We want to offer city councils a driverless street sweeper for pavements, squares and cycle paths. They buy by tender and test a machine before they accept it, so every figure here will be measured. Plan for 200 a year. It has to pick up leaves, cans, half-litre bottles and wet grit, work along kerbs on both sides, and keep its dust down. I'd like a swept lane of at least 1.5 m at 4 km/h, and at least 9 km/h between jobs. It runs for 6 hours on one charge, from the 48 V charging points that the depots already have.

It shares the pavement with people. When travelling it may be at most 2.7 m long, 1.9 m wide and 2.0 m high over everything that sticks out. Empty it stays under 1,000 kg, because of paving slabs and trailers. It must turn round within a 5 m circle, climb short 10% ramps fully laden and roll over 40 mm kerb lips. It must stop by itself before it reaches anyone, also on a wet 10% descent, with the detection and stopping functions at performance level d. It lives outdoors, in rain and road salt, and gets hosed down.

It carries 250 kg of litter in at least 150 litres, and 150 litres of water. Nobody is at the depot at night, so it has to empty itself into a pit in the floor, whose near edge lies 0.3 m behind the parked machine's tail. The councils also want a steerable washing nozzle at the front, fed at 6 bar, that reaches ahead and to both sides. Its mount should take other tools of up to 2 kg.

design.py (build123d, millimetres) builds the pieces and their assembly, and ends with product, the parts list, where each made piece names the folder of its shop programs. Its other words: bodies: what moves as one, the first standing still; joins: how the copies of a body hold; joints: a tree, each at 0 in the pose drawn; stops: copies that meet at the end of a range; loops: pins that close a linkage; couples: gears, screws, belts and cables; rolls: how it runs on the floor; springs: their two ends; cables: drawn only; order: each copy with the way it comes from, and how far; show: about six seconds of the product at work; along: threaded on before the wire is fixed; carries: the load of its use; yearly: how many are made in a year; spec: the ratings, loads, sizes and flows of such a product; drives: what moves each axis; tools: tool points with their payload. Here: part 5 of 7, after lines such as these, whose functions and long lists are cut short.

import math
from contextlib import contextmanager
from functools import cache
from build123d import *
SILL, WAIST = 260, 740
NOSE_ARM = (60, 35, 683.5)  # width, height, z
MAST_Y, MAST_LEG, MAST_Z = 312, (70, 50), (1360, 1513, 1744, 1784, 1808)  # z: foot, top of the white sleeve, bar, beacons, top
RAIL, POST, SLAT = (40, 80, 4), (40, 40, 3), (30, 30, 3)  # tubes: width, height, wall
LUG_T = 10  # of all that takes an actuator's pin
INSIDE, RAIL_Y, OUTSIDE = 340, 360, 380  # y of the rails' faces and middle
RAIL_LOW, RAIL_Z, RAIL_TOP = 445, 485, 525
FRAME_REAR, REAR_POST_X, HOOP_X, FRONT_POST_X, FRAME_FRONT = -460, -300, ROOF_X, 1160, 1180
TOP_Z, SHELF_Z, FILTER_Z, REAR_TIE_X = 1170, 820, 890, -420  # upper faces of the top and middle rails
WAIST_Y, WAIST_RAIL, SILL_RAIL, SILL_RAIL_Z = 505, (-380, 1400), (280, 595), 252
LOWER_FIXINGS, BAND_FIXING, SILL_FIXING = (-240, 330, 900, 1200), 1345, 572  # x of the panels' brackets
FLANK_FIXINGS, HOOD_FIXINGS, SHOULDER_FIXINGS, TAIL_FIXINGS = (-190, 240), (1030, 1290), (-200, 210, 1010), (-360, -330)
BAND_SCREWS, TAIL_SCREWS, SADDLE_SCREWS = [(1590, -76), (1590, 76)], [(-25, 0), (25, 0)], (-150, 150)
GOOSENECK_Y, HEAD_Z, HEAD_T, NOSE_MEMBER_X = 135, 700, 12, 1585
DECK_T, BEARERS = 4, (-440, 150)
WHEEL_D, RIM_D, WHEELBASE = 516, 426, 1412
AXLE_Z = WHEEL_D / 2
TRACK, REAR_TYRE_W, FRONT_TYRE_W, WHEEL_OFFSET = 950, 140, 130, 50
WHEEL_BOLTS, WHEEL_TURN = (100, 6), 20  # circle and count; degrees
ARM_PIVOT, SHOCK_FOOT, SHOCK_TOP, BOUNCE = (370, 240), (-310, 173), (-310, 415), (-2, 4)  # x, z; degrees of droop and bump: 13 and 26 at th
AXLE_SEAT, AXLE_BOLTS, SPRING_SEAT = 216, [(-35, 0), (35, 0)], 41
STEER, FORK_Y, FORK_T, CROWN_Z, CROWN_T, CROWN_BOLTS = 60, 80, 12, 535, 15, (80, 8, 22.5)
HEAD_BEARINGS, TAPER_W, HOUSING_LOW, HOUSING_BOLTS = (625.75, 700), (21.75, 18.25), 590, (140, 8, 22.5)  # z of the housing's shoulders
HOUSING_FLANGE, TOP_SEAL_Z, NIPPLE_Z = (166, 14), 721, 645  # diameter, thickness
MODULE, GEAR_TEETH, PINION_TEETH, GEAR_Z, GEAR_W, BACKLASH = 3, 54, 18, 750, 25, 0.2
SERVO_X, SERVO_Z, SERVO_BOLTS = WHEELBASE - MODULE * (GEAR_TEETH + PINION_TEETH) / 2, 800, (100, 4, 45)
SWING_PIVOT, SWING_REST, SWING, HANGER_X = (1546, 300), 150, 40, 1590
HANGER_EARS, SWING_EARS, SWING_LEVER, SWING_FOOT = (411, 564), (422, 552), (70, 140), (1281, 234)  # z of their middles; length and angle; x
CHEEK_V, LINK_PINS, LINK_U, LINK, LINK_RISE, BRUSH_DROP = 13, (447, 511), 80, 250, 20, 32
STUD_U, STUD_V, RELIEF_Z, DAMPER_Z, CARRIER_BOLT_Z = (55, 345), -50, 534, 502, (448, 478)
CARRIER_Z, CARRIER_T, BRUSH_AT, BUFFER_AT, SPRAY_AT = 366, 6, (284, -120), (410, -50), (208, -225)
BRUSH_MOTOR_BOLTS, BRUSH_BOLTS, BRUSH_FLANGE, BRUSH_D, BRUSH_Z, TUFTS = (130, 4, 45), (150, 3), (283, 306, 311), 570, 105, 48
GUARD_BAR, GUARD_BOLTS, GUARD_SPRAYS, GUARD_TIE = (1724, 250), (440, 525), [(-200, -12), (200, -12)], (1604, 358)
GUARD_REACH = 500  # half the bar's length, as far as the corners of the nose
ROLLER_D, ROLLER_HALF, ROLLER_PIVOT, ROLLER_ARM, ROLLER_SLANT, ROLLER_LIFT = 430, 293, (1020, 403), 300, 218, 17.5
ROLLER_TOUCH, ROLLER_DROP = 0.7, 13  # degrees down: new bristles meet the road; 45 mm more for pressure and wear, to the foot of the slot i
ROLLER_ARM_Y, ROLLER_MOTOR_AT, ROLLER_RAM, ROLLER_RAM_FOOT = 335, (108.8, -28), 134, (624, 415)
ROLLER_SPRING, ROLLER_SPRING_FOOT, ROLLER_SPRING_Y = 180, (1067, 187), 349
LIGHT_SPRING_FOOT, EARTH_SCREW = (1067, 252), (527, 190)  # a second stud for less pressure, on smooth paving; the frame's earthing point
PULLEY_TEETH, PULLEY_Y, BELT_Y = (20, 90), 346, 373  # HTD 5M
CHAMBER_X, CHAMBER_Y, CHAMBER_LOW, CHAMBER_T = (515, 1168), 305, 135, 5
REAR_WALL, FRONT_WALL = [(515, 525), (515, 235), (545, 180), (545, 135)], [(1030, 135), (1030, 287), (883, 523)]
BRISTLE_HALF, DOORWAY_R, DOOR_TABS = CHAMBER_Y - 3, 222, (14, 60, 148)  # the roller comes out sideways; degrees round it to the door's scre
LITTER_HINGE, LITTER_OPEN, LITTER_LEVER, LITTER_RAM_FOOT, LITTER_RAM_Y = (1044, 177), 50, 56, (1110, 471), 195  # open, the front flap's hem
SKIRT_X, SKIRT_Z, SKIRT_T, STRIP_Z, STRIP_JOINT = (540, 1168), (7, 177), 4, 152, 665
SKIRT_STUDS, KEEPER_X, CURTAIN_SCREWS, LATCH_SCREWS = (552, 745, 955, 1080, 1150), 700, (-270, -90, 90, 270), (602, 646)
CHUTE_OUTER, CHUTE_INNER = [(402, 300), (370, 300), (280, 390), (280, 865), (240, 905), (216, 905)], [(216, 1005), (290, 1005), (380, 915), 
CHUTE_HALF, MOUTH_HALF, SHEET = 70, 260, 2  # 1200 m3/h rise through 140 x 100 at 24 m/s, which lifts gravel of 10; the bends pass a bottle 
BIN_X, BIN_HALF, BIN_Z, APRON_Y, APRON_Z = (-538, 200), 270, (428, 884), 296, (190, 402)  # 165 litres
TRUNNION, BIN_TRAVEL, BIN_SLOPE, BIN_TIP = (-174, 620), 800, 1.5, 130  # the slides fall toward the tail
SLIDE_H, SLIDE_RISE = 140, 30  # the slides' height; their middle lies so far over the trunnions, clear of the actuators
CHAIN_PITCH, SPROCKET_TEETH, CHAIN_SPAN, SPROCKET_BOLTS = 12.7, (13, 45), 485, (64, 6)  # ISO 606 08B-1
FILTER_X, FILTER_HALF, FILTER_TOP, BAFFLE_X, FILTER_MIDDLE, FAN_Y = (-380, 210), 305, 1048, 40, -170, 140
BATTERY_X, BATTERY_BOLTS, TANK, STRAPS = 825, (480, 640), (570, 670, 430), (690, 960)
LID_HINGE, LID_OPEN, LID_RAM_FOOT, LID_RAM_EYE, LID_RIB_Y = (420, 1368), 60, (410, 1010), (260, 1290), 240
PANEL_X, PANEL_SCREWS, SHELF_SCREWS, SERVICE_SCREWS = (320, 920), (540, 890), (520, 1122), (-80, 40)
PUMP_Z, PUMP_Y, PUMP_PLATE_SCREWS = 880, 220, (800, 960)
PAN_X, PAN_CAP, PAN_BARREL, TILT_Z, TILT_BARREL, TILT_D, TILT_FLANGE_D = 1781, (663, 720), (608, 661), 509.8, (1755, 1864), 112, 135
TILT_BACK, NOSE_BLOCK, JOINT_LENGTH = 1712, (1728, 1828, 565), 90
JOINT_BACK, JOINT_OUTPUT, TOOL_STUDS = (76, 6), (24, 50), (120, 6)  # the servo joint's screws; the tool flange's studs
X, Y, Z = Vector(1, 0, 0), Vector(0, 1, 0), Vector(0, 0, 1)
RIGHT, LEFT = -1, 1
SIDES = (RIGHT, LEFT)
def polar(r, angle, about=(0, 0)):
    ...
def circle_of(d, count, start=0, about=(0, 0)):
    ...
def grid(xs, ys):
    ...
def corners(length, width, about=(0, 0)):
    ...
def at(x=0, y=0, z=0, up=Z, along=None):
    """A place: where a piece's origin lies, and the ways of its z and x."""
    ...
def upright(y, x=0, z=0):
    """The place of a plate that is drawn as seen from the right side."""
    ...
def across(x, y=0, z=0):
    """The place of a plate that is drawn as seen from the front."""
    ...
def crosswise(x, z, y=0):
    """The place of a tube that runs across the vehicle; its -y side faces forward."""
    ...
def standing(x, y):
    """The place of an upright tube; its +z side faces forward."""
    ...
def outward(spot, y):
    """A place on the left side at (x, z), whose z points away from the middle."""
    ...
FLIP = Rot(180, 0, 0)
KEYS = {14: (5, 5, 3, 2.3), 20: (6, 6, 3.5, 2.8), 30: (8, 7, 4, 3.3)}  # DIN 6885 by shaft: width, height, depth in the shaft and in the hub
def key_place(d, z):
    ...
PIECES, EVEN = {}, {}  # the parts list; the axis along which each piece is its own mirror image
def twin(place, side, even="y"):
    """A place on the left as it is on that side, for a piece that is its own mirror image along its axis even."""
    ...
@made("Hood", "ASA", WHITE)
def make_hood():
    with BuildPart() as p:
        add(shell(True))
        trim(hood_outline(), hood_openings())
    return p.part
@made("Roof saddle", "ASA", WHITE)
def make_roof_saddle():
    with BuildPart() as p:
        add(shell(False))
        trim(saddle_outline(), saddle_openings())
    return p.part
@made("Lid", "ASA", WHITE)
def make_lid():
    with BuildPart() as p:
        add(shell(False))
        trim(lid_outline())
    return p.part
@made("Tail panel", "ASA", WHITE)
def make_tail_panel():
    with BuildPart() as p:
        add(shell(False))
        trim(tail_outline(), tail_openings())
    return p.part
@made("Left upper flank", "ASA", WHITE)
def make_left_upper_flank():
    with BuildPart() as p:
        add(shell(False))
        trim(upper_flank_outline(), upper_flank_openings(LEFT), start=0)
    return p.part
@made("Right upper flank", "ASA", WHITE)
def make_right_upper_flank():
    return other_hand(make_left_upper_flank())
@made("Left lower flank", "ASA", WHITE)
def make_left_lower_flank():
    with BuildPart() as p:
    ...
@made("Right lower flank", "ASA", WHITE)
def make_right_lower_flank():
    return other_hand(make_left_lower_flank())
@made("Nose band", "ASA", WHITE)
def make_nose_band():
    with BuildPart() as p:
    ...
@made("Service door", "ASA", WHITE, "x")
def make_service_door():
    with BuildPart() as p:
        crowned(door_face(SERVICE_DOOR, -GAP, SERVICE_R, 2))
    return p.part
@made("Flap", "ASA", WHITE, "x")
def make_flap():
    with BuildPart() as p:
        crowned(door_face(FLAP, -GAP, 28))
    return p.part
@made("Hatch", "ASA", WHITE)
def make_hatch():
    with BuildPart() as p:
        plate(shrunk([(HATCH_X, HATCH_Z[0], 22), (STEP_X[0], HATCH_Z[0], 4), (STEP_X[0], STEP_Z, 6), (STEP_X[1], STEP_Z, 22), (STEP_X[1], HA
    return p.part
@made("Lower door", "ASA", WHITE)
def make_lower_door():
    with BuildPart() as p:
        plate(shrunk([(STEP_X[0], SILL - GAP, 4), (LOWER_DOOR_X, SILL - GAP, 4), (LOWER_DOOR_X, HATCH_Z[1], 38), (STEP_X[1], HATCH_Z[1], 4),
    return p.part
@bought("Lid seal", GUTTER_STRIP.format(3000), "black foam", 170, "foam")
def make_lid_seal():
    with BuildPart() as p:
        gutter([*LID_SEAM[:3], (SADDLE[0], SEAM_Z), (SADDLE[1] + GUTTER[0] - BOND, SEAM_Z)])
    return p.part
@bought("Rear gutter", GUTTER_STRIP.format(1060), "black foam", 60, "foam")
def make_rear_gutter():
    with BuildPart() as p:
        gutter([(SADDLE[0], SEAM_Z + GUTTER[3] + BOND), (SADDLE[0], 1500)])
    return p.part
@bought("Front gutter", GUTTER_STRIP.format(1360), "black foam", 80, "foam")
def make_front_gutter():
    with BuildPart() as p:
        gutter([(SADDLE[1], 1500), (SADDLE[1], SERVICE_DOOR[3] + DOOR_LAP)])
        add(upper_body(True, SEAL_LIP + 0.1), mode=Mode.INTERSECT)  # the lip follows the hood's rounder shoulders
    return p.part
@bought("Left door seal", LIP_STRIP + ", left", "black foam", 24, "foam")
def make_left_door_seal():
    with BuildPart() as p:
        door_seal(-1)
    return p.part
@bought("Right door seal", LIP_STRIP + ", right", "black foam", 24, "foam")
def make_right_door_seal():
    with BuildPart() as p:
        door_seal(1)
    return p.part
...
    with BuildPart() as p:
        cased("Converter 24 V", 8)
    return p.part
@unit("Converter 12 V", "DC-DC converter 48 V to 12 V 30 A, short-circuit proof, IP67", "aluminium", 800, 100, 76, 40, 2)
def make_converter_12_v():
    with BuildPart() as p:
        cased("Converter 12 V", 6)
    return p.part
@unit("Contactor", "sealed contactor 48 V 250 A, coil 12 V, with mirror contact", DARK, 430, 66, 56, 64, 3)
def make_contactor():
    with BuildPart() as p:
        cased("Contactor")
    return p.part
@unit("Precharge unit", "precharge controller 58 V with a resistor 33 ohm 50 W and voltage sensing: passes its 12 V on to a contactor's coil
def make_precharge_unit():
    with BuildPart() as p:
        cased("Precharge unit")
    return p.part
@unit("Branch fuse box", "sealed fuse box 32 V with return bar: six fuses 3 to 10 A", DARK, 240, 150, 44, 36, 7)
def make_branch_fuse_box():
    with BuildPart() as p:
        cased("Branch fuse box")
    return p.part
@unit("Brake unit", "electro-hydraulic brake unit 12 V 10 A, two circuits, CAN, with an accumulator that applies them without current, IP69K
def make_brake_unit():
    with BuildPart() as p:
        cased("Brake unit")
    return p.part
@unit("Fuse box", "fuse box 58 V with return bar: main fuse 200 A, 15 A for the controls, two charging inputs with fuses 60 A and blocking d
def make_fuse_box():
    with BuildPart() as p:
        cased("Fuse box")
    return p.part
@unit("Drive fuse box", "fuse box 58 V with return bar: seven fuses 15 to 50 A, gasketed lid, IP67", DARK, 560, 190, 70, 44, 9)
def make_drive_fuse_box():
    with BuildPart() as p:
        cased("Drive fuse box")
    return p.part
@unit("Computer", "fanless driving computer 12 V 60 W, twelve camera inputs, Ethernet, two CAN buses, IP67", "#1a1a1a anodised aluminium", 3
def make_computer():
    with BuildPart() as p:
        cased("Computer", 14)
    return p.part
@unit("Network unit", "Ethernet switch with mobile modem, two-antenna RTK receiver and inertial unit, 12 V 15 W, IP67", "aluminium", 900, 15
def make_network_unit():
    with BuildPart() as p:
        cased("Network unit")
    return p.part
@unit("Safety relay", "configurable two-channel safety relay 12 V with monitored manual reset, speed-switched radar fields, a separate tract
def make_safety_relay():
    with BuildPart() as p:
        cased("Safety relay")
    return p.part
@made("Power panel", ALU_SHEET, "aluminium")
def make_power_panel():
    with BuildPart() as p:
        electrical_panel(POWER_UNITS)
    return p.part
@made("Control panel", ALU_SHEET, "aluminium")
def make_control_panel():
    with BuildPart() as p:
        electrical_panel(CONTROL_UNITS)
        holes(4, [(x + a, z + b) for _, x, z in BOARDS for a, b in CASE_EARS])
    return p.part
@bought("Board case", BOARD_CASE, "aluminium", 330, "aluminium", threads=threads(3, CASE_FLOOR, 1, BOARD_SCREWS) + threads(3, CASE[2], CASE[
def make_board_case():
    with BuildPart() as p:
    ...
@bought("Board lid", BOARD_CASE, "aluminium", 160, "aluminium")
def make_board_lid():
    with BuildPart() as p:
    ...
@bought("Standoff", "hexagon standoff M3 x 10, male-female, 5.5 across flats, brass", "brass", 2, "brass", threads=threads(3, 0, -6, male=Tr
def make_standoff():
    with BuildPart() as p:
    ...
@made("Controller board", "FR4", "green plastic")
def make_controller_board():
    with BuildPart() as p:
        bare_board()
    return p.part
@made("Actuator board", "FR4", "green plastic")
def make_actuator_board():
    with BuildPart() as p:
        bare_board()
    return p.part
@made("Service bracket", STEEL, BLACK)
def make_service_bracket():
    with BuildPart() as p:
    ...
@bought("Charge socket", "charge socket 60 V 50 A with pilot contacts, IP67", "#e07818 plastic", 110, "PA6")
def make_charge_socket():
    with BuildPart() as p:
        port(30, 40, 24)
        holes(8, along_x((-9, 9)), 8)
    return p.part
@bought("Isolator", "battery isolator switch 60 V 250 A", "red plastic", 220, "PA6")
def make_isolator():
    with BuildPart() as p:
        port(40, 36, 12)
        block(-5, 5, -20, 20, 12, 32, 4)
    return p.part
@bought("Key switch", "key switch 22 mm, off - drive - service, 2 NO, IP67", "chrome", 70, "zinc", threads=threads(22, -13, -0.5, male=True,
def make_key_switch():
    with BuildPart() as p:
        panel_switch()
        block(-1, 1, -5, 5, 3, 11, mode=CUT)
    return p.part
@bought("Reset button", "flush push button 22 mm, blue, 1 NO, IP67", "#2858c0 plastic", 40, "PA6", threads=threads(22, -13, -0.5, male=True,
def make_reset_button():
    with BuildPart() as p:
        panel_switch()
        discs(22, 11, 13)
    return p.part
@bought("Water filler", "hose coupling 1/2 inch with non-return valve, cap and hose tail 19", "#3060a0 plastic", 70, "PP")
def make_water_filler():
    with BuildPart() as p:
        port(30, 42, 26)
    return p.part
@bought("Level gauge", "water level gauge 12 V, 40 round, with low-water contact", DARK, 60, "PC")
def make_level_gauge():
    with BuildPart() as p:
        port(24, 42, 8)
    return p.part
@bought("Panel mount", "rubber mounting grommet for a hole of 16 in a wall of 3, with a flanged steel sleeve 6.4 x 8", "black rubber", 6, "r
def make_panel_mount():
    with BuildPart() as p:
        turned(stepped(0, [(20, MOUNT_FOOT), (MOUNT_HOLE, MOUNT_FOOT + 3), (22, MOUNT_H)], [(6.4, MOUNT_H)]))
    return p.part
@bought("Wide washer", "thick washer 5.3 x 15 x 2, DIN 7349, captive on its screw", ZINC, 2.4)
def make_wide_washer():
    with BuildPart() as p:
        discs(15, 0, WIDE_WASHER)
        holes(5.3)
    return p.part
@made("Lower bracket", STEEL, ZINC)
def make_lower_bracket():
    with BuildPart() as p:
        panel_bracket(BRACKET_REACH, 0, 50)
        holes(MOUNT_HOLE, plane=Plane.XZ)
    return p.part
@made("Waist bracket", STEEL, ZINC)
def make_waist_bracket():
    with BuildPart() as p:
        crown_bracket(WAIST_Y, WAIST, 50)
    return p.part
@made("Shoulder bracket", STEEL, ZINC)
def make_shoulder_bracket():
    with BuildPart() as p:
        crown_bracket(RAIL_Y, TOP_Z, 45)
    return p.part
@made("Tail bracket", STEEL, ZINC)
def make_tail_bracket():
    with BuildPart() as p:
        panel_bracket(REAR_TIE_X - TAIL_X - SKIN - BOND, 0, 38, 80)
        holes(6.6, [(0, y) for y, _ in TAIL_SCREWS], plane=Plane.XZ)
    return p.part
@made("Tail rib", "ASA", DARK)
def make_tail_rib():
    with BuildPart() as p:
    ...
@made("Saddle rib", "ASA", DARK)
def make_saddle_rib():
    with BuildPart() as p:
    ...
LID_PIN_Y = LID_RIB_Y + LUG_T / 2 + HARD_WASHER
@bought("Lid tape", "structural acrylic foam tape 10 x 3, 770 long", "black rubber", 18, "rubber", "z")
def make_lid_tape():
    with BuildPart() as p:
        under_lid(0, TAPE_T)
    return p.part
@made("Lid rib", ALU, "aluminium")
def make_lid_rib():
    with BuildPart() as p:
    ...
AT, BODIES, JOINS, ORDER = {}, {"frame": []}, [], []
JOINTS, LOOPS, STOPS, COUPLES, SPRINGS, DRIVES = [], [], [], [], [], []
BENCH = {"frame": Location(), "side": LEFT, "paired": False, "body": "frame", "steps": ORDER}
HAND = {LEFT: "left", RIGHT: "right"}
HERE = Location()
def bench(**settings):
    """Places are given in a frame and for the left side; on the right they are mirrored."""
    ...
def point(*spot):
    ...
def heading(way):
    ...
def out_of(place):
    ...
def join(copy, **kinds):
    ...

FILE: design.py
def lay(name, place=HERE, body=None, **joins):
    handed = f"{HAND[BENCH['side']].title()} {name.lower()}"
    name, place = (handed, place) if handed in PIECES else (name, twin(BENCH["frame"] * place, BENCH["side"], EVEN[name]))
    AT.setdefault(name, []).append(place)
    copy = f"{name}-{len(AT[name])}"
    BODIES.setdefault(body or BENCH["body"], []).append(copy)
    join(copy, **joins)
    return copy


def step(copies, way, travel=120):
    """way: where the copies come from, or a list of straight moves from their place outward."""
    if not any("put" in done for done in BENCH["steps"]):
        BENCH["steps"].append({"put": copies})
    elif isinstance(way, list):
        BENCH["steps"].append({"put": copies, "path": [[round(c * move.length, 2) for c in heading(move)] for move in way if move.length > 0.1]})
    else:
        BENCH["steps"].append({"put": copies, "from": heading(way), "travel": travel})


def put(name, place=HERE, way=None, travel=120, body=None, **joins):
    """Fits one copy, which comes from a way, or else along its own z."""
    copy = lay(name, place, body, **joins)
    step([copy], way or out_of(place), travel)
    return copy


@contextmanager
def group(name, way, travel, **settings):
    """Builds a sub-assembly aside, and then fits it."""
    name, steps = f"{HAND[BENCH['side']]} {name}" if BENCH["paired"] else name, []
    with bench(steps=steps, **settings):
        yield
    BENCH["steps"].append({"group": name, "steps": steps})
    step(["@" + name], way, travel)


def both_sides():
    for side in SIDES:
        with bench(side=side, paired=True):
            yield side


def screws(kind, d, length, place, spots=((0, 0),), nuts_at=None, body=None, beyond=(), nut_way=2):
    """Screws whose heads bear on a place, with lock nuts so far behind it; beyond and nut_way: their further ways out."""
    step([lay(standard(kind, d, length), place * Pos(*spot), body) for spot in spots], [out_of(place) * (length + 3), *beyond])
    if nuts_at:
        step([lay(standard(NUT, d), place * Pos(*spot, -nuts_at) * FLIP, body) for spot in spots], -out_of(place), length - nuts_at + nut_way)


def pin(d, length, place, nut=False, body=None, beyond=()):
    """A shoulder screw whose shoulder ends at a place."""
    thread, tail = SHOULDERS[d][:2]
    copy = put(standard(SHOULDER, d, length), place, [out_of(place) * (length + tail + 2), *beyond], body=body)
    if nut:
        put(standard(NUT, thread), place * FLIP, travel=tail + 2, body=body)
    return copy


def actuator_pin(place, **more):
    """The shoulder goes on through the reamed lug behind a place to a weld nut, so that the thread takes no bending."""
    pin(10, 40 + LUG_T, place * Pos(0, 0, -LUG_T), **more)


def weld_nut(place, lug, t=LUG_T):
    """Behind the lug whose face is at a place."""
    put("Weld nut", place * Pos(0, 0, -t) * FLIP, travel=40, weld=lug)


def bushes(d, length, place, width, seat):
    """A flanged bush pressed into each end of a hole."""
    for end in (HERE, FLIP):
        put(standard(BUSH, d, length), place * end * Pos(0, 0, width / 2), travel=length + 2, press=seat)


def end_screw(d, length, place):
    put(standard(WASHER, d), place, travel=10)
    screws(BOLT if d == 8 else CAP, d, length, place * Pos(0, 0, WASHERS[d][1]))


def key(d, z, length, place, shaft):
    put(standard(KEY, KEYS[d][0], f"{KEYS[d][1]}x{length}"), place * key_place(d, z), travel=12, press=shaft)


def bearing(place, way, outer, inner):
    """A 6205; outer and inner are the body of each ring and the copy that it is pressed on, if any."""
    rings = [lay(f"Bearing {ring} ring", place, body, press=seat) for ring, (body, seat) in (("outer", outer), ("inner", inner))]
    step(rings, way, 60)
    return rings


def turning(axis):
    return [c * BENCH["side"] + 0.0 for c in heading(axis)]


def hinge(name, on, moves, spot, axis, **more):
    JOINTS.append({"name": name, "type": "hinge", "on": on, "moves": moves, "at": point(*spot), "axis": turning(axis), **more})


def slide(name, on, moves, spot, axis, **more):
    JOINTS.append({"name": name, "type": "slide", "on": on, "moves": moves, "at": point(*spot), "axis": heading(axis), **more})


def loop(a, b, spot, axis):
    LOOPS.append({"between": [a, b], "at": point(*spot), "axis": turning(axis)})


def drive(joint, by, rated, peak, speed, brake=False):
    DRIVES.append({"joint": joint, "by": by, "rated": rated, "peak": peak, "speed": speed, "brake": brake})


def strut(name, pieces, base, foot, tip, eye, axis, way, travel=80, pulls=0):
    """An actuator or damper, pinned at its foot to one body and at its eye to another; pulls: the length of the slot at whose far end the pin hangs."""
    along, case, rod = Vector(eye) - Vector(foot), f"{name} case", f"{name} rod"
    end = Vector(eye) - along.normalized() * pulls
    pair = [lay(pieces[0], at(*foot, axis, along), case), *(lay(piece, at(*end, axis, along), rod) for piece in pieces[1:])]
    step(pair, way, travel)
    hinge(f"{name} foot", base, case, foot, axis)
    slide(f"{name} stroke", case, rod, foot, along)
    loop(rod, tip, eye, axis)
    return pair


def tension_spring(name, base, foot, tip, eye, way):
    """Hooked over two studs of 10."""
    along = (Vector(eye) - Vector(foot)).normalized()
    start, end = Vector(foot) + along * 5, Vector(eye) - along * 5
    SPRINGS.append({"copy": put(name, at(*start, along, way), way, 40, base), "from": [base, point(*start)], "to": [tip, point(*end)]})


def at_y(spot, y):
    return spot[0], y, spot[1]


def spring_stop(z, way):
    """Outside a leg of the swing spring, which runs that way."""
    return at(SWING_SPRING[0] + (SWING_SPRING[1] + LUG_T) / 2, 0, z, way.cross(Z), way)


def weld_frame():
    rails, posts, hoops, tops, sides, runners = {}, {}, {}, {}, {}, []
    members = [put("Cross member", crosswise(x, RAIL_Z)) for x in (CHAMBER_X[0] - 20, FRONT_POST_X)]
    back = put("Chamber back", upright(0), X, weld=members[0])
    front = put("Chamber front", upright(0), Z, 500)
    for side in both_sides():
        sides[side] = put("Chamber side", upright(CHAMBER_Y + CHAMBER_T / 2), Y, weld=[*members, back, front])
        for foot in (ROLLER_SPRING_FOOT, LIGHT_SPRING_FOOT):
            weld_nut(outward(foot, CHAMBER_Y + CHAMBER_T), sides[side], CHAMBER_T)
    with group("chute", -X, 300):
        cheek = put("Chute side", upright(CHUTE_HALF + SHEET / 2))
        walls = [put(name, upright(0), weld=cheek) for name in ("Chute floor", "Chute roof")]
        cheeks = {LEFT: cheek, RIGHT: put("Chute side", upright(-CHUTE_HALF - SHEET / 2), weld=walls)}
        plates = [put("Mouth plate", Pos(0, 0, z), X, weld=back) for z in (CHUTE_OUTER[0][1] - SHEET / 2, CHUTE_INNER[-1][1] + SHEET / 2)]
        join(plates[0], weld=walls[0])
        for side in both_sides():
            along = Vector(MOUTH_EDGE[1]) - Vector(MOUTH_EDGE[0])
            put("Mouth side", at(*MOUTH_EDGE[0], 0, along.cross(Z), along) * Pos(0, 0, -SHEET / 2), Y, weld=[*plates, cheeks[side]])
        for wall, line in zip(walls, (CHUTE_OUTER, CHUTE_INNER)):
            step([lay("Weld stud", clean_out(line) * Pos(*spot) * FLIP, weld=wall) for spot in COVER_STUDS], out_of(clean_out(line)), 30)
    with bench(side=RIGHT):
        weld_nut(upright(LITTER_RAM_Y, *LITTER_RAM_FOOT), put("Litter lug", upright(LITTER_RAM_Y + LUG_T / 2, *LITTER_RAM_FOOT), Z, weld=members[1]))
    for side in both_sides():
        with group("rail", Y, 200):
            rail = rails[side] = put("Main rail", Pos(0, RAIL_Y, RAIL_Z), weld=members)
            put("Pivot post", at(*at_y(ARM_PIVOT, RAIL_Y), Y, Z), -Z, weld=rail)
            for y, way in ((INSIDE - 5, -Y), (OUTSIDE + 5, Y)):
                put("Damper lug", upright(y, *SHOCK_TOP), way, weld=rail)
            if side == RIGHT:
                weld_nut(outward(ROLLER_RAM_FOOT, ROLLER_ARM_Y + 5), put("Roller lug", at(*at_y(ROLLER_RAM_FOOT, ROLLER_ARM_Y), Y, Z), -Y, weld=rail))
        stay = put("Sill stay", crosswise(CHAMBER_X[0] + 22, SILL_RAIL_Z), Y, weld=sides[side])
        put("Sill rail", Pos(0, WAIST_Y, SILL_RAIL_Z), Y, weld=stay)
    deck = put("Deck", Pos(0, 0, RAIL_TOP + DECK_T / 2), weld=list(rails.values()))
    for side in both_sides():
        x, y, z = BIN_RAM_FOOT + Y * 20
        weld_nut(upright(y, x, z), put("Bin actuator lug", at(x, y + LUG_T / 2, z, Y, -Z), Z, weld=deck))
    bearers = [put("Bin bearer", across(x), -Z, weld=list(rails.values())) for x in BEARERS]
    put("Tail apron", HERE, -Z, weld=bearers[0])
    upper = put("Cross member", crosswise(FRONT_POST_X, RAIL_TOP + 40), weld=members[1])
    for side in both_sides():
        posts[side] = [put("Post", standing(x, RAIL_Y), Z, weld=rails[side]) for x in (REAR_POST_X, FRONT_POST_X)]
        hoop = hoops[side] = put("Hoop post", standing(HOOP_X, RAIL_Y), Z, weld=rails[side])
        join(upper, weld=posts[side][1])
        tops[side] = [put(name, Pos(0, RAIL_Y, TOP_Z - 20), Y, weld=[post, hoop]) for name, post in zip(("Rear top rail", "Front top rail"), posts[side])]
        put("Shelf rail", Pos(0, RAIL_Y, SHELF_Z - 20), Y, weld=[hoop, posts[side][1]])
        put("Filter rail", Pos(0, INSIDE - 15, FILTER_Z - 15), -Y, 60, weld=[hoop, posts[side][0]])
        runners.append(put("Bin runner", upright(INSIDE - RUNNER_T / 2), -Y, 60, weld=[rails[side], hoop, posts[side][0]]))
        stays = [put("Outrigger", crosswise(x, WAIST - 15), Y, weld=post) for x, post in zip((REAR_POST_X, FRONT_POST_X, HOOP_X), [*posts[side], hoop])]
        put("Waist rail", Pos(0, WAIST_Y, WAIST - 15), Y, weld=stays)
        weld_nut(Pos(*SWING_FOOT, CHEEK_Z[1]) * FLIP, put("Swing lug", at(*SWING_FOOT, SWING_EARS[1], Z, -X), X, weld=upper))
    put("Bin stop", BIN_STOP, X, 30, weld=runners)
    for k, x in enumerate((REAR_TIE_X, FRONT_POST_X)):
        put("Cross tie", crosswise(x, TOP_Z - 20), weld=[tops[side][k] for side in SIDES])
    tie = put("Cross tie", crosswise(HOOP_X, LID_RAM_FOOT[1]), X, weld=list(hoops.values()))
    bar = put("Hoop bar", crosswise(HOOP_X, MAST_Z[0] - 20), weld=list(hoops.values()))
    necks = [put("Gooseneck", upright(side * GOOSENECK_Y), X, weld=[members[1], upper]) for side in SIDES]
    nose = put("Nose member", crosswise(NOSE_MEMBER_X, HEAD_Z - 40), X, weld=necks)
    put("Head plate", Pos(0, 0, HEAD_Z + HEAD_T / 2), weld=[*necks, nose])
    put("Nose pad", across(NOSE_FOOT_X - 5, 0, NOSE_ARM[2]), weld=nose)
    for side in both_sides():
        put("Lid hinge lug", upright(LID_RIB_Y - 11), -X, weld=bar)
        weld_nut(outward(LID_RAM_FOOT, LID_PIN_Y), put("Lid actuator lug", upright(LID_PIN_Y - LUG_T / 2, *LID_RAM_FOOT), -X, weld=tie))
        with group("hanger", -Z, 100):
            post = put("Hanger post", standing(HANGER_X, SWING_PIVOT[1]), weld=nose)
            for z in HANGER_EARS:
                put("Hanger ear", Pos(*SWING_PIVOT, z), -X, weld=post)
            put("Spring stop", Pos(*SWING_PIVOT) * spring_stop(SWING_SPRING[4], -Y), -Y, weld=post)


def rivet_nuts(tube, place, spots):
    step([lay("Rivet nut", place * Pos(*spot), stake=tube) for spot in spots], out_of(place), 20)


def set_rivet_nuts():
    top = Pos(0, RAIL_Y, TOP_Z)
    for k, side in enumerate(both_sides(), 1):
        for tube, place, xs in (("Rear top rail", top, SERVICE_SCREWS), ("Front top rail", top, STRAPS), ("Front top rail", outward((0, TOP_Z - 20), OUTSIDE), PANEL_SCREWS),
                                ("Shelf rail", Pos(0, RAIL_Y, SHELF_Z), SHELF_SCREWS), ("Shelf rail", outward((0, SHELF_Z - 20), OUTSIDE), PANEL_SCREWS),
                                ("Filter rail", Pos(0, INSIDE - 15, FILTER_Z), FILTER_SCREWS), ("Sill rail", Pos(0, WAIST_Y, SILL_RAIL_Z + 15), [SILL_FIXING]),
                                ("Waist rail", Pos(0, WAIST_Y, WAIST), TAIL_FIXINGS), ("Waist rail", Pos(0, WAIST_Y, WAIST - SLAT[1]) * FLIP, (*LOWER_FIXINGS, BAND_FIXING))):
            rivet_nuts(f"{tube}-{k}", place, along_x(xs))
        rivet_nuts(f"Post-{2 * k}", across(FRAME_FRONT), grid([RAIL_Y], PUMP_PLATE_SCREWS))
    rivet_nuts("Cross tie-1", crosswise(REAR_TIE_X, TOP_Z), TAIL_SCREWS)
    rivet_nuts("Hoop bar-1", across(HOOP_X + 20, 0, MAST_Z[0] - 20), along_x(SADDLE_SCREWS))


def fit_rear_axle():
    for k, side in enumerate(both_sides()):
        bushes(16, 17, outward(ARM_PIVOT, RAIL_Y), PIVOT_POST_W, f"Pivot post-{k + 1}")
    with group("rear axle", -Z, 400, body="rear axle"):
        case = lay("Transaxle", Pos(0, 0, AXLE_Z))
        wheels = {side: at(0, side * TRACK / 2, AXLE_Z, Y * side, X) * Rot(0, 0, WHEEL_TURN) for side in SIDES}
        drums = {side: lay("Brake drum", wheels[side], f"{HAND[side]} wheel") for side in SIDES}
        step([case, *drums.values()], Z)
        for side in both_sides():
            with group("trailing arm", -Z, 150):
                saddle = put("Axle saddle", Pos(0, RAIL_Y, AXLE_SEAT - 5))
                for y in (INSIDE - 5, OUTSIDE + 5):
                    put("Trailing arm cheek", upright(y), -Z, weld=saddle)
            screws(BOLT, 12, 30, Pos(0, RAIL_Y, AXLE_SEAT - 10) * FLIP, AXLE_BOLTS)
    hinge("suspension", "frame", "rear axle", at_y(ARM_PIVOT, 0), Y, range=list(BOUNCE))
    for side in both_sides():
        name, (x, low), top = f"{HAND[side]} shock", SHOCK_FOOT, SHOCK_TOP[1]
        pin(16, 60, outward(ARM_PIVOT, INSIDE - 10), True, "rear axle")
        with group("coil-over", -X, 70):
            barrel, rod, rubber = strut(name, ("Shock body", "Shock rod", "Bump rubber"), "rear axle", at_y(SHOCK_FOOT, RAIL_Y), "frame", at_y(SHOCK_TOP, RAIL_Y), Y, Z)
            spring = put("Road spring", Pos(x, RAIL_Y, low + SPRING_SEAT), Z, 240, f"{name} case")
            put("Spring collar", at(x, RAIL_Y, top, Y, Z), -X, body=f"{name} rod")
        SPRINGS.append({"copy": spring, "from": [f"{name} case", point(x, RAIL_Y, low + SPRING_SEAT)], "to": [f"{name} rod", point(x, RAIL_Y, top - SPRING_SEAT)]})
        pin(16, 60, outward(SHOCK_FOOT, INSIDE - 10), True, "rear axle")
        put(standard(NUT, 12), outward(SHOCK_TOP, INSIDE - 10) * FLIP, X)
        pin(16, 60, outward(SHOCK_TOP, INSIDE - 10))
    STOPS.extend({"joint": "suspension", "at": end, "between": [barrel, stop]} for end, stop in zip(BOUNCE, (rod, rubber)))
    for side, place in wheels.items():
        wheel = f"{HAND[side]} wheel"
        step([lay(name, place, wheel) for name in ("Rear rim", "Rear tyre")], Y * side, 200)
        screws(BOLT, 10, 25, place * Pos(0, 0, WHEEL_OFFSET + 8), circle_of(*WHEEL_BOLTS), body=wheel)
        hinge(wheel, "rear axle", wheel, place.position, Y)
        drive(wheel, [case, drums[side]], 130, 400, 620, True)


def fit_steering():
    put("Grommet", at(NOSE_MEMBER_X - RAIL[0] / 2, 0, NOSE_ARM[2], -X), travel=20, press="Nose member-1")
    put("Cable sleeve", at(NOSE_FOOT_X + 12, 0, NOSE_ARM[2], -X), X, 40, press="Nose pad-1")
    axis, top = Pos(WHEELBASE, 0), HEAD_Z + HEAD_T
    lower, upper = axis * Pos(0, 0, HEAD_BEARINGS[0]) * FLIP, axis * Pos(0, 0, HEAD_BEARINGS[1])
    with group("steering head", -Z, 300):
        kingpin = put("Kingpin", axis, body="fork")
        seal = put("Kingpin seal", axis * Pos(0, 0, HOUSING_LOW + 1), Z, 220)
        cup = lay("Main bearing cup", lower)
        step([cup, lay("Main bearing cone", lower, "fork", press=kingpin)], Z, 200)
        housing = put("Steering housing", axis, Z, 220, press=[cup, seal])
        step([lay("Taper bearing cup", upper, press=housing), lay("Taper bearing cone", upper, "fork")], Z)
        put("Gear hub seal", axis * Pos(0, 0, TOP_SEAL_Z + 8) * FLIP, Z, press=housing)
        put("Grease nipple", axis * NIPPLE, travel=20)
    screws(BOLT, 10, 25, axis * Pos(0, 0, top), circle_of(*HOUSING_BOLTS))
    with bench(body="fork", frame=axis):
        key(*KINGPIN_KEY, HERE, kingpin)
        gear = put("Steering gear")
        put("Kingpin nut", Pos(0, 0, GEAR_TOP))
        put("Encoder magnet", Pos(0, 0, KINGPIN_THREAD[3]), glue=kingpin)
        with group("fork", -Z, 300):
            crown = put("Fork crown", Pos(0, 0, CROWN_Z + CROWN_T / 2))
            for side in SIDES:
                put("Fork leg", upright(side * (FORK_Y + FORK_T / 2)), -Z, weld=crown)
        screws(BOLT, 10, 30, Pos(0, 0, CROWN_Z) * FLIP, circle_of(*CROWN_BOLTS))
    hinge("steering", "frame", "fork", (WHEELBASE, 0, HEAD_Z), Z, range=[-STEER, STEER])
    with group("steering drive", Z, 120):
        put("Servo bridge")
        shaft = Pos(SERVO_X, 0) * Rot(0, 0, 180 / PINION_TEETH)
        servo = [lay("Steering servo", Pos(SERVO_X, 0, SERVO_Z)), lay("Steering servo shaft", shaft, "steering pinion")]
        step(servo, Z)
        screws(CAP, 6, 16, Pos(SERVO_X, 0, SERVO_Z + 10), circle_of(*SERVO_BOLTS))
        with bench(body="steering pinion"):
            key(*PINION_KEY, shaft, servo[1])
            pinion = put("Steering pinion", shaft, -Z)
            end_screw(8, 16, shaft * Pos(0, 0, PINION_LOW) * FLIP)
        put("Steering encoder", axis * Pos(0, 0, SERVO_Z))
        screws(BUTTON, 4, 8, axis * Pos(0, 0, SERVO_Z + 4), ENCODER_SCREWS)
    screws(BOLT, 8, 16, Pos(0, 0, top + 6), BRIDGE_BOLTS)
    hinge("steering pinion", "frame", "steering pinion", (SERVO_X, 0, SERVO_Z), Z)
    COUPLES.append({"follows": "steering pinion", "drive": "steering", "ratio": -GEAR_TEETH / PINION_TEETH, "between": [pinion, gear]})
    drive("steering", servo, 170, 400, 30)
    centre = upright(0, WHEELBASE, AXLE_Z)
    with group("front wheel", -Z, 400, frame=centre, body="front wheel"):
        hub = put("Front hub")
        put("Front axle", travel=200, body="fork")
        for end in (HERE, FLIP):
            bearing(end * Pos(0, 0, HUB_HALF - BEARING_W), out_of(end), ("front wheel", hub), ("fork", []))
            put("Axle spacer", end, body="fork")
        step([lay("Front rim"), lay("Front tyre")], Z, 200)
        screws(BOLT, 10, 25, Pos(0, 0, 5), circle_of(*WHEEL_BOLTS))
    for end in (HERE, FLIP):
        screws(BOLT, 12, 30, centre * end * Pos(0, 0, FORK_Y + FORK_T), body="fork")
    hinge("front wheel", "fork", "front wheel", centre.position, Y)


def curtain(x, way, screw):
    place = at(x, 0, 0, way, Z.cross(way))
    put("Curtain", place * Pos(0, 0, SKIRT_T / 2), -Z, 200)
    put("Curtain strip", place * Pos(0, STRIP_Z, SKIRT_T + 1.5), -Z, 200)
    screws(BUTTON, 5, screw, place * Pos(0, STRIP_Z, SKIRT_T + 3), along_x(CURTAIN_SCREWS))


def fit_litter_flap():
    x, z = LITTER_HINGE
    eye = (x + LITTER_EYE[0], z + LITTER_EYE[1])
    for k, side in enumerate(both_sides(), 1):
        put(standard(BUSH, 10, 5), upright(CHAMBER_Y, x, z), travel=20, press=f"Chamber side-{k}")
    with bench(side=RIGHT):
        y = LITTER_RAM_Y - 20
        ram = strut("flap actuator", ("Flap actuator case", "Flap actuator rod"), "frame", at_y(LITTER_RAM_FOOT, y), "litter flap", at_y(eye, y), Y, -Z, 520, pulls=FLOAT_SLOT)
        drive("litter flap", ram, 37, 42, 12, True)
        actuator_pin(upright(LITTER_RAM_Y, *LITTER_RAM_FOOT), beyond=[-Z * 500])
    with group("litter flap", -Z, 200, body="litter flap"):
        bar = put("Litter bar", crosswise(x, z))
        with bench(side=RIGHT):
            weld_nut(upright(LITTER_RAM_Y, *eye), put("Litter lever", upright(LITTER_RAM_Y + LUG_T / 2, x, z), X, weld=bar))
        curtain(x + LITTER_BAR_T / 2, X, 16)
    for side in both_sides():
        pin(10, 10, outward(LITTER_HINGE, LITTER_BAR_HALF), body="litter flap")
    hinge("litter flap", "frame", "litter flap", (x, 0, z), -Y, range=[0, LITTER_OPEN])
    with bench(side=RIGHT):
        actuator_pin(upright(LITTER_RAM_Y, *eye), body="litter flap", beyond=[-Z * 200])


def fit_roller():
    axis, pivot, motor_axis, face = outward(ROLLER_AT, 0), outward(ROLLER_PIVOT, 0), outward(ROLLER_MOTOR, 0), ROLLER_ARM_Y + 5
    hubs = {}
    with group("roller", -Z, 520, body="roller"):
        put("Roller brush", axis)
        for side in both_sides():
            with group("roller hub", Y, 80):
                hubs[side] = put("Drive hub" if side == LEFT else "Idler hub", axis)
                put("Drive pin", axis * across(-50, 0, DRIVE_PIN_Y), press=hubs[side])
    for side in both_sides():
        wall = CHAMBER_Y + CHAMBER_T
        with group("chamber door", [Y * 90, -Z * 320], 0):
            leaf = put("Chamber door", upright(wall - CHAMBER_T / 2))
            step([lay("Door tab", upright(wall + 2.5, *spot) * Rot(0, 0, angle), weld=leaf) for spot, angle in zip(DOOR_SCREWS, DOOR_TABS)], Y)
        screws(BUTTON, 6, 10, outward((0, 0), wall + 5), [(x, -z) for x, z in DOOR_SCREWS])
        place = pivot * Rot(0, 0, -PIVOT_SCREWS[2])
        housing = put("Pivot housing", place, travel=30)
        screws(BUTTON, 5, 12, place * Pos(0, 0, CHAMBER_Y + CHAMBER_T + 7), circle_of(*PIVOT_SCREWS[:2]))
        put(standard(BUSH, 40, 30), pivot * Pos(0, 0, PIVOT_END), press=housing)
    with bench(body="roller arms"):
        put("Cross shaft", crosswise(*ROLLER_PIVOT), Y, 750)
        for side in both_sides():
            put("Pivot shim", pivot * Pos(0, 0, ROLLER_ARM_Y - 5 - SHIM_T))
            with group("roller arm", Y, 240):
                weld_nut(outward(on_roller_arm(ROLLER_RAM), face), put("Roller arm", upright(ROLLER_ARM_Y)))
                put("Roller bearing housing", axis, -Y)
                screws(BUTTON, 5, 16, axis * Pos(0, 0, ROLLER_BEARING_Y) * FLIP, circle_of(*ROLLER_BEARING_SCREWS))
                bearing(axis * Pos(0, 0, ROLLER_BEARING_Y), -Y, ("roller arms", []), ("roller", hubs[side]))
                if side == LEFT:
                    motor = [lay("Roller motor", motor_axis), lay("Roller motor shaft", motor_axis, "roller motor")]
                    step(motor, -Y)
                    step([lay(standard(WASHER, 6), motor_axis * Pos(*spot, face)) for spot in circle_of(*ROLLER_MOTOR_SCREWS)], Y, 20)
                    screws(BUTTON, 6, 20, motor_axis * Pos(0, 0, face + WASHERS[6][1]), circle_of(*ROLLER_MOTOR_SCREWS))
            screws(BOLT, 8, 25, pivot * Pos(0, 0, face), circle_of(*SHAFT_SCREWS))
            pin(10, 20, outward(on_roller_arm(ROLLER_SPRING), face))
            for foot in (ROLLER_SPRING_FOOT, LIGHT_SPRING_FOOT):
                pin(10, 50, outward(foot, CHAMBER_Y + CHAMBER_T), body="frame")
            tension_spring("Pressure spring", "frame", at_y(ROLLER_SPRING_FOOT, ROLLER_SPRING_Y), "roller arms", at_y(on_roller_arm(ROLLER_SPRING), ROLLER_SPRING_Y), Y)
    for body, d, place, shaft in (("roller", 20, axis, hubs[LEFT]), ("roller motor", 14, motor_axis, motor[1])):
        with bench(body=body):
            key(d, *PULLEY_KEY, place, shaft)
    with group("guard back", Y, 120, body="roller arms"):
        back = put("Guard back", BELT_GUARD)
        step([lay("Guard spacer", crosswise(*spot), weld=back) for spot in GUARD_POSTS], Y)
    pulleys = []
    for body, name, place, screw in (("roller", "Roller pulley", axis, (8, 16)), ("roller motor", "Motor pulley", motor_axis, (5, 12))):
        with bench(body=body):
            pulleys.append(put(name, place))
            end_screw(*screw, place * Pos(0, 0, PULLEY_Y + PULLEY_W))
    belt = lay("Roller belt", at(*at_y(ROLLER_AT, BELT_Y), Y, motor_axis.position - axis.position), "roller arms")
    ORDER.append({"put": [belt], "in_place": "wound"})  # it is endless, and is laid round the small pulley and slid sideways onto the large one
    with bench(body="roller arms"):
        put("Belt guard", BELT_GUARD, Y)
        screws(CAP, 6, 65, outward((0, 0), GUARD_Y + SHEET), [(x, -z) for x, z in GUARD_POSTS])
    hinge("roller lift", "frame", "roller arms", pivot.position, Y, range=[-ROLLER_DROP, ROLLER_LIFT])
    hinge("roller", "roller arms", "roller", axis.position, Y)
    hinge("roller motor", "roller arms", "roller motor", at_y(ROLLER_MOTOR, ROLLER_ARM_Y), Y)
    COUPLES.append({"follows": "roller motor", "drive": "roller", "between": pulleys[::-1], "belt": belt})
    drive("roller", motor, 13, 30, 3300)
    with bench(side=RIGHT):
        eye = on_roller_arm(ROLLER_RAM)
        drive("roller lift", strut("roller actuator", ("Actuator case", "Actuator rod"), "frame", at_y(ROLLER_RAM_FOOT, face + 20), "roller arms", at_y(eye, face + 20), Y, Y, pulls=FLOAT_SLOT), 108, 190, 3, True)
        actuator_pin(outward(ROLLER_RAM_FOOT, face))
        actuator_pin(outward(eye, face), body="roller arms")
    curtain(REAR_WALL[-1][0], -X, 12)
    for side in both_sides():
        y = CHAMBER_Y + CHAMBER_T + SKIRT_T
        end_screw(6, 12, outward(EARTH_SCREW, y - SKIRT_T))
        put("Side skirt", upright(y - SKIRT_T / 2), -Z, 200)
        with group("skirt strip", -Z, 200):
            put("Latch keeper", outward((KEEPER_X, STRIP_Z), y + 3), weld=put("Skirt strip", outward((0, STRIP_Z), y + 1.5)))
        put("Latch strip", outward((0, STRIP_Z), y + 1.5), -Z, 200)
        step([lay("Skirt stud", outward((x, STRIP_Z), y - SKIRT_T)) for x in SKIRT_STUDS], Y, 20)
        put("Skirt latch", outward((0, STRIP_Z), y + 3), travel=20)
        screws(CAP, 3, 5, outward((0, STRIP_Z), y + 5), along_x(LATCH_SCREWS))


ARM_FRAME = Pos(*SWING_PIVOT) * Rot(0, 0, SWING_REST)
BRUSH_FRAME = LEANING * Pos(*BRUSH_AT) * Rot(0, 0, -SWING_REST)


def spray(place, holder="Spray holder"):
    step([lay(name, place) for name in (holder, "Spray cap")], -out_of(place), 60)

def fit_brush_arm(hand):
    swing, lower, upper, head, brush = (f"{hand} {body}" for body in ("swing bracket", "lower link", "upper link", "brush head", "brush"))
    inward = lambda spot, v: at(spot[0], v, spot[1], Y, X)
    outer = lambda spot: upright(-CHEEK_V - 2, *spot)
    with group("swing bracket", Vector(*polar(1, SWING_REST + 30)), 120, body=swing):
        with bench(frame=ARM_FRAME):
            ears = [put("Swing ear", Pos(0, 0, SWING_EARS[0]))]
            cheeks = [put("Swing cheek", upright(v), Z, weld=ears) for v in (-CHEEK_V, CHEEK_V)]
            put("Stud block", at(STUD_U[0], 0, 0, Y, Z), Z, weld=cheeks)
            ears.append(put("Swing lever", Pos(0, 0, SWING_EARS[1]), weld=cheeks))
            put("Spring stop", spring_stop(CHEEK_Z[1] - 12, Y), Y, weld=[cheeks[1], ears[1]])
            weld_nut(Pos(*polar(*SWING_LEVER), CHEEK_Z[1]) * FLIP, ears[1])
            for ear, z, end in zip(ears, SWING_EARS, (FLIP, HERE)):
                put(standard(BUSH, 16, 9), Pos(0, 0, z) * end * Pos(0, 0, LUG_T / 2), press=ear)
        with group("swing spring", -Vector(*polar(1, SWING_REST)), 120):
            put("Spring arbor", standing(*SWING_PIVOT))
            spring = put("Swing spring", Pos(SWING_PIVOT[0], SWING_PIVOT[1] * BENCH["side"]))
    r, _, _, _, low, leg = SWING_SPRING
    fixed_leg = point(SWING_PIVOT[0] + r, SWING_PIVOT[1] - leg, low)
    with bench(frame=ARM_FRAME):
        SPRINGS.append({"copy": spring, "from": ["frame", fixed_leg], "to": [swing, point(r, leg, SWING_SPRING_TOP)]})
        put("Swing pin", HERE, -Z, 180)
        end_screw(8, 16, Pos(0, 0, HANGER_EARS[1] + 5))
        end_screw(8, 16, Pos(0, 0, HANGER_EARS[0] - 5) * FLIP)
        hinge(f"{hand} brush swing", "frame", swing, (0, 0, SWING_EARS[0]), -Z, range=[0, SWING])
        feet = [(LINK_U, z) for z in LINK_PINS]
        for name, body, foot in zip(("Lower link", "Upper link"), (lower, upper), feet):
            with group(name.lower(), X, 60, body=body):
                place = upright(0, *foot) * Rot(0, 0, LINK_RISE)
                link = put(name, place)
                for u in (0, LINK):
                    bushes(10, 10, place * Pos(u, 0), 20, link)
        centre, down = BRUSH_FRAME, -out_of(BRUSH_FRAME)
        with group("brush head", X, 60, body=head):
            carrier = put("Carrier plate", LEANING * Pos(0, 0, CARRIER_Z + CARRIER_T / 2))
            put("Carrier post", TILTED * at(STUD_U[1], 0, 0, Y, Z), Z, weld=carrier)
            with group("head bracket", Z, 100):
                spacer = put("Stud block", at(STUD_U[1], 0, 0, Y, Z))
                put("Head cheek", upright(-CHEEK_V), -Y, weld=spacer)
                put("Head cheek", upright(CHEEK_V), Y, weld=spacer)
            screws(CAP, 8, 40, TILTED * outer((STUD_U[1], 0)), grid([0], CARRIER_BOLT_Z), 2 * CHEEK_V + 4)
            motor = [lay("Brush gearbox", centre), lay("Brush shaft", centre, brush)]
            step([*motor, lay("Brush motor", centre)], down)
            screws(BOLT, 8, 20, centre * Pos(0, 0, CARRIER_Z + CARRIER_T), circle_of(*BRUSH_MOTOR_BOLTS))
            put("Kerb buffer", LEANING * Pos(*BUFFER_AT, CARRIER_Z), down)
            put(standard(NUT, 12), LEANING * Pos(*BUFFER_AT, CARRIER_Z + CARRIER_T), travel=20)
            spray(LEANING * Pos(*SPRAY_AT, CARRIER_Z))
        pin(10, 30, inward(feet[1], -CHEEK_V - 2), True, swing)
        pin(10, 30, inward(HEAD_PINS[0], -CHEEK_V - 2), True, head)
        hinge(f"{hand} brush lift", swing, lower, at_y(feet[0], 0), -Y, range=[-BRUSH_DROP, 0])
        hinge(f"{hand} head pin", lower, head, at_y(HEAD_PINS[0], 0), Y)
        hinge(f"{hand} upper link", swing, upper, at_y(feet[1], 0), Y)
        loop(upper, head, at_y(HEAD_PINS[1], 0), Y)
        ram = strut(f"{hand} lift actuator", ("Actuator case", "Actuator rod"), swing, at_y(feet[0], CHEEK_V + 22), head, at_y(HEAD_PINS[1], CHEEK_V + 22), Y, Y, 30)
        drive(f"{hand} brush lift", ram, 80, 95, 6, True)
        pin(10, 70, inward(feet[0], -CHEEK_V - 2), True, swing)
        pin(10, 70, inward(HEAD_PINS[1], -CHEEK_V - 2), True, head)
        for u, body in zip(STUD_U, (swing, head)):
            put("Stud spacer", outer((u, DAMPER_Z)), body=body)
        strut(f"{hand} damper", ("Damper tube", "Damper rod"), head, (STUD_U[1], STUD_V, DAMPER_Z), swing, (STUD_U[0], STUD_V, DAMPER_Z), Y, -Y)
        for u, body in zip(STUD_U, (swing, head)):
            for z in (DAMPER_Z, RELIEF_Z):
                pin(10, 40, outer((u, z)), body=body)
        tension_spring("Relief spring", swing, (STUD_U[0], STUD_V + 4, RELIEF_Z), head, (STUD_U[1], STUD_V + 4, RELIEF_Z), -Y)
        with bench(body=brush):
            key(*BRUSH_KEY, centre, motor[1])
            put("Brush flange", centre, down)
            end_screw(8, 16, centre * Pos(0, 0, BRUSH_FLANGE[0]) * FLIP)
        hinge(f"{hand} brush", head, brush, (centre * Pos(0, 0, CARRIER_Z - 40)).position, down)
        drive(f"{hand} brush", motor, 10, 25, 720)
    eye, z = polar(SWING_LEVER[0], SWING_REST + SWING_LEVER[1], SWING_PIVOT), CHEEK_Z[1]
    drive(f"{hand} brush swing", strut(f"{hand} swing actuator", ("Swing actuator case", "Swing actuator rod"), "frame", (*SWING_FOOT, z - 20), swing, (*eye, z - 20), -Z, -Z), 49, 52, 10, True)
    actuator_pin(Pos(*SWING_FOOT, z) * FLIP)
    actuator_pin(Pos(*eye, z) * FLIP, body=swing)


def fit_brushes():
    for side in both_sides():
        with bench(frame=ARM_FRAME * BRUSH_FRAME, body=f"{HAND[side]} brush"):
            put("Side brush", HERE, [-Z * 30, Y * 400])
            screws(BOLT, 8, 30, Pos(0, 0, BRUSH_FLANGE[0] - 14) * FLIP, circle_of(*BRUSH_BOLTS))


def fit_guard():
    x, z = GUARD_BAR
    with group("guard", X, 150):
        bar = put("Guard bar", crosswise(x, z))
        for side in both_sides():
            put("Guard arm", upright(GUARD_HALF + 4), Z, weld=bar)
        for side in both_sides():
            put("Guard plug", outward(GUARD_BAR, GUARD_REACH), press=bar)
            screws(BOLT, 8, 16, outward(GUARD_TIE, GUARD_HALF + 8))
        put("Safety edge", Pos(x + 30, 0, z), X, glue=bar)
        for spot in GUARD_SPRAYS:
            spray(crosswise(x, z - 20) * Pos(*spot), "Long spray holder")
    for side in both_sides():
        screws(BOLT, 10, 30, outward((HANGER_X, 0), GUARD_HALF + 8), [(0, -z) for z in GUARD_BOLTS])


def fit_washing_head():
    pan, tilt = Pos(PAN_X, 0), at(0, 0, TILT_Z, X, Z)
    with group("washing head", X, 150):
        arm = put("Nose arm", Pos(0, 0, NOSE_ARM[2]))
        put("Nose foot", across(NOSE_FOOT_X + 4, 0, NOSE_ARM[2]), -X, weld=arm)
        neck = put("Nose neck", Pos(0, 0, NOSE_ARM[2]), X, weld=arm)
        housing = put("Pan housing", pan, X, weld=neck)
        put("Outlet grommet", Pos(NOSE_OUTLET_X, 0, NOSE_ARM[2] - NOSE_ARM[1] / 2) * FLIP, press=arm)
        place = pan * Pos(0, 0, PAN_CAP[1] - 8) * FLIP
        servo = [lay("Servo joint", place * Rot(0, 0, -90)), lay("Servo joint output", place, "pan")]
        step(servo, -Z)
        drive("nozzle pan", servo, 20, 40, 30, True)
        screws(BUTTON, 5, 16, pan * Pos(0, 0, PAN_CAP[1]), circle_of(*JOINT_BACK, 90))
        put("Pan cover", pan * Pos(0, 0, PAN_CAP[1]), snap=housing)
        with bench(body="pan"):
            put("Pan barrel", pan, -Z)
            put("Nose block", pan, -Z)
            screws(BUTTON, 5, 60, pan * Pos(0, 0, NOSE_BLOCK[2]) * FLIP, corners(*JOINT_OUTPUT))
            screws(BUTTON, 4, 8, pan * Pos(0, 0, NOSE_BLOCK[2]) * FLIP, TIE_SCREWS)
            barrel = put("Tilt barrel", tilt, -Z)
            screws(BUTTON, 6, 16, pan * Pos(0, 0, TILT_Z + TILT_BORE / 2 - 0.26) * FLIP, BLOCK_SCREWS)
            with group("tilt joint", -X, 160):
                cap = put("Tilt cap", tilt, press=barrel)
                place = tilt * Pos(0, 0, TILT_BACK + 13)
                servo = [lay("Servo joint", place), lay("Servo joint output", place, "tilt")]
                step(servo, X)
                screws(BUTTON, 5, 20, tilt * Pos(0, 0, TILT_BACK) * FLIP, circle_of(*JOINT_BACK))
                put("Outlet grommet", tilt * TILT_INLET, press=cap)
            for place in CAP_SCREWS:
                screws(BUTTON, 5, 10, tilt * place)
        drive("nozzle tilt", servo, 20, 40, 30, True)
        with bench(body="tilt"):
            face = tilt * Pos(0, 0, TILT_FACE)
            with group("tool flange", X, 120):
                put("Tool flange", tilt)
                put("Tool socket", tilt * TOOL_SOCKET)
                put("Water swivel", tilt * Pos(0, 0, TILT_OUTPUT) * FLIP)
            screws(BUTTON, 5, 60, face, corners(*JOINT_OUTPUT))
            put("Lance", face)
            step([lay("Tool stud", face * Pos(*spot)) for spot in circle_of(*TOOL_STUDS)], X)
    screws(CAP, 8, 16, across(NOSE_FOOT_X + 8, 0, NOSE_ARM[2]), along_x(NOSE_BOLTS), beyond=[X * 64, Z * 900])
    for side in both_sides():
        end_screw(6, 12, outward((NOSE_OUTLET_X, NOSE_ARM[2]), NOSE_ARM[0] / 2))
    hinge("nozzle pan", "frame", "pan", (PAN_X, 0, PAN_BARREL[0] + 20), Z, range=[-180, 30])  # the jet points left at 0, ahead at -90 and right at -180
    hinge("nozzle tilt", "pan", "tilt", (TILT_OUTPUT - 10, 0, TILT_Z), X, range=[-90, 15])


def fit_filter():
    middle, fan_z = Pos(FILTER_MIDDLE, 0), FILTER_TOP + FAN_PLATE_T
    for place in map(clean_out, (CHUTE_OUTER, CHUTE_INNER)):
        put("Chute cover", place * Pos(0, 0, COVER_T / 2), travel=30)
        step([lay("Thumb nut", place * Pos(*spot, COVER_T)) for spot in COVER_STUDS], out_of(place), 20)
    with group("filter box", -X, 800):
        floor = put("Filter floor", Pos(0, 0, FLOOR_Z + 2))
        walls = [put(name, across(x), Z, weld=floor) for name, x in (("Filter wall", FILTER_X[0] + 2), ("Filter wall", BAFFLE_X), ("Inlet wall", FILTER_X[1] - 3))]
        with group("filter hood", Z, 200):
            flange = put("Filter flange", Pos(0, 0, FILTER_TOP - SHEET - 2.5), -Z, 200, weld=put("Filter hood", weld=[floor, *walls]))
        seat = put("Gasket seat", SEAT_PLACE, -Z, weld=floor)
        put("Fan plate gasket", Pos(0, 0, FILTER_TOP - SHEET + 1.5), glue=flange)
        put("Bin gasket", SEAT_PLACE, -Z, glue=seat)
        put("Chute gasket", across(FILTER_X[1] + 4), glue=walls[2])
    screws(CAP, 6, 16, Pos(0, 0, FLOOR_TOP), grid(FILTER_SCREWS, (15 - INSIDE, INSIDE - 15)))
    put("Filter", middle * Pos(0, 0, FLOOR_TOP), travel=300)
    put("Filter shaker", middle * Pos(0, 0, FLOOR_TOP + FILTER_H))
    screws(CAP, 5, 12, middle * Pos(0, 0, FLOOR_TOP + FILTER_H + 5), SHAKER_SCREWS)
    put("Lead seal", middle * Pos(*SHAKER_LEAD, fan_z), press=put("Fan plate", middle * Pos(0, 0, fan_z - FAN_PLATE_T / 2)))
    step([lay("Thumb screw", middle * Pos(*spot, fan_z)) for spot in FAN_PLATE_SCREWS], Z, 20)
    for side in SIDES:
        place, name = middle * Pos(0, 0, fan_z) * fan_place(side), f"{HAND[side]} fan"
        fan = [lay("Fan scroll", place), lay("Fan impeller", place, name)]
        step(fan, Z)
        screws(CAP, 5, 10, place * Pos(0, 0, 4), circle_of(*FAN_SCREWS))
        put("Exhaust duct", place, -X, 250, press=fan[0])
        hinge(name, "frame", name, place.position + Z * 100, Z)
        drive(name, fan, 1, 2, 28000)


def fit_tip_drive(wheel):
    shaft, shelf = SLIDE_PLACE * Pos(CHAIN_SPAN, 0), SLIDE_PLACE * at(0, TIP_MOTOR_FOOT + 6, 0, Y, X)
    with bench(body="bin carriage"):
        put("Tip motor bracket", SLIDE_PLACE, Plane(SLIDE_PLACE).x_dir, 200)
        screws(BOLT, 8, 20, SLIDE_PLACE * Pos(0, 0, SLIDE_T + 6), BRACKET_BOLTS)
        put("Cable clamp bracket", DRAG_PLACE * DRAG_END, Y, 40)
        screws(BUTTON, 4, 10, DRAG_PLACE * DRAG_END * DRAG_FLANGE, DRAG_SCREWS)
        with group("tip motor", -Y, 80):
            motor = [lay("Tip motor", SLIDE_PLACE), lay("Tip motor shaft", shaft, "tip motor")]
            step(motor, Z)
            with bench(body="tip motor"):
                key(*TIP_KEY, shaft, motor[1])
                pinion = put("Motor sprocket", shaft, Y)
                end_screw(8, 16, shaft * Pos(0, 0, CHAIN_Z - SPROCKET_T / 2) * FLIP)
        spots = [(x, -z) for x, z in TIP_MOTOR_BOLTS]
        step([lay("Hard washer", shelf * Pos(*spot)) for spot in spots], Z, 20)
        screws(BOLT, 8, 20, shelf * Pos(0, 0, HARD_WASHER), spots)
        chain = lay("Tip chain", SLIDE_PLACE * Pos(0, 0, CHAIN_Z))
    BENCH["steps"].append({"put": [chain], "in_place": "wound"})
    hinge("tip motor", "bin carriage", "tip motor", (shaft * Pos(0, 0, 100)).position, -Y)
    COUPLES.append({"follows": "tip motor", "drive": "bin tip", "between": [pinion, wheel], "belt": chain})
    drive("bin tip", motor, 165, 250, 8.5, True)


def fit_bin():
    out, trunnion, face = -Plane(SLIDE_PLACE).x_dir, outward(TRUNNION, 0), SLIDE_PLACE * Pos(0, 0, SLIDE_T)
    cover, rails = at(BIN_X[0] - SHEET, up=-X, along=-Y), SLIDE_PLACE * Pos(0, SLIDE_RISE)
    put("Drag chain", DRAG_PLACE, -Y, 80)
    screws(BUTTON, 4, 10, DRAG_PLACE * DRAG_FLANGE, DRAG_SCREWS)
    put("Bin switch", BIN_STOP * Pos(BIN_SWITCH_Y, 0, 6), travel=30)
    screws(BUTTON, 4, 10, BIN_STOP * Pos(BIN_SWITCH_Y, 0, 10), SWITCH_SCREWS)
    for side in both_sides():
        eye, (x, y, z) = (SLIDE_PLACE * Pos(*BIN_RAM_EYE, BIN_RAM_Z)).position, BIN_RAM_FOOT
        ram = strut(f"{HAND[side]} bin actuator", ("Bin actuator case", "Bin actuator rod"), "frame", BIN_RAM_FOOT, "bin carriage", eye, Y, out, 1100)
        actuator_pin(upright(y + 20, x, z))
    with group("bin", out, 1100, body="bin"):
        tub = put("Bin tub")
        put("Bin front", upright(0), X, weld=tub)
        put("Bin back", upright(0), -X, weld=tub)
        for side in both_sides():
            hub = put("Trunnion hub", trunnion, weld=[tub, put("Trunnion pad", upright(BIN_HALF - SHEET - 4, *TRUNNION), weld=tub)])
            bushes(16, 17, trunnion * Pos(0, 0, sum(HUB_ENDS) / 2), HUB_ENDS[1] - HUB_ENDS[0], hub)
        wheel = put("Bin sprocket", trunnion * Pos(0, 0, SPROCKET_SEAT))
        place, spots = trunnion * Pos(0, 0, SPROCKET_SEAT + SPROCKET_T), circle_of(*SPROCKET_BOLTS)
        step([lay("Hard washer", place * Pos(*spot)) for spot in spots], Y, 20)
        screws(BOLT, 8, 16, place * Pos(0, 0, HARD_WASHER), spots)
        for side in both_sides():
            with group("slide", Y, 120, body="bin carriage"):
                step([lay("Slide outer rail", rails, "frame"), lay("Slide inner rail", rails)], Y)
                put("Carriage lug", face * Pos(0, 0, LUG_T / 2))
                screws(BOLT, 8, 25, face * Pos(0, 0, LUG_T), LUG_BOLTS)
            pin(16, 60, face, body="bin carriage", beyond=[-Y * 30, Z * 400])
        fit_tip_drive(wheel)
        put("Bin cover", HERE, -X)
        screws(BUTTON, 5, 12, cover, BIN_COVER_SCREWS, 2 * SHEET, nut_way=80)
    for side in both_sides():
        screws(BOLT, 8, 16, rails * Pos(0, 0, -RUNNER_T) * FLIP, SLIDE_SCREWS)
        pin(10, 20, face * Pos(*BIN_RAM_EYE) * FLIP, body="bin carriage")
    put("Apron cover", HERE, -X)
    screws(BUTTON, 5, 10, cover, APRON_SCREWS)
    slide("bin", "frame", "bin carriage", at_y(TRUNNION, 0), out, range=[0, BIN_TRAVEL])
    hinge("bin tip", "bin carriage", "bin", at_y(TRUNNION, 0), -Y, range=[0, BIN_TIP], after={"bin": BIN_TRAVEL})
    STOPS.append({"joint": "bin", "at": 0, "between": [tub, "Bin stop-1"]})
    drive("bin", ram, 1000, 1000, 20, True)
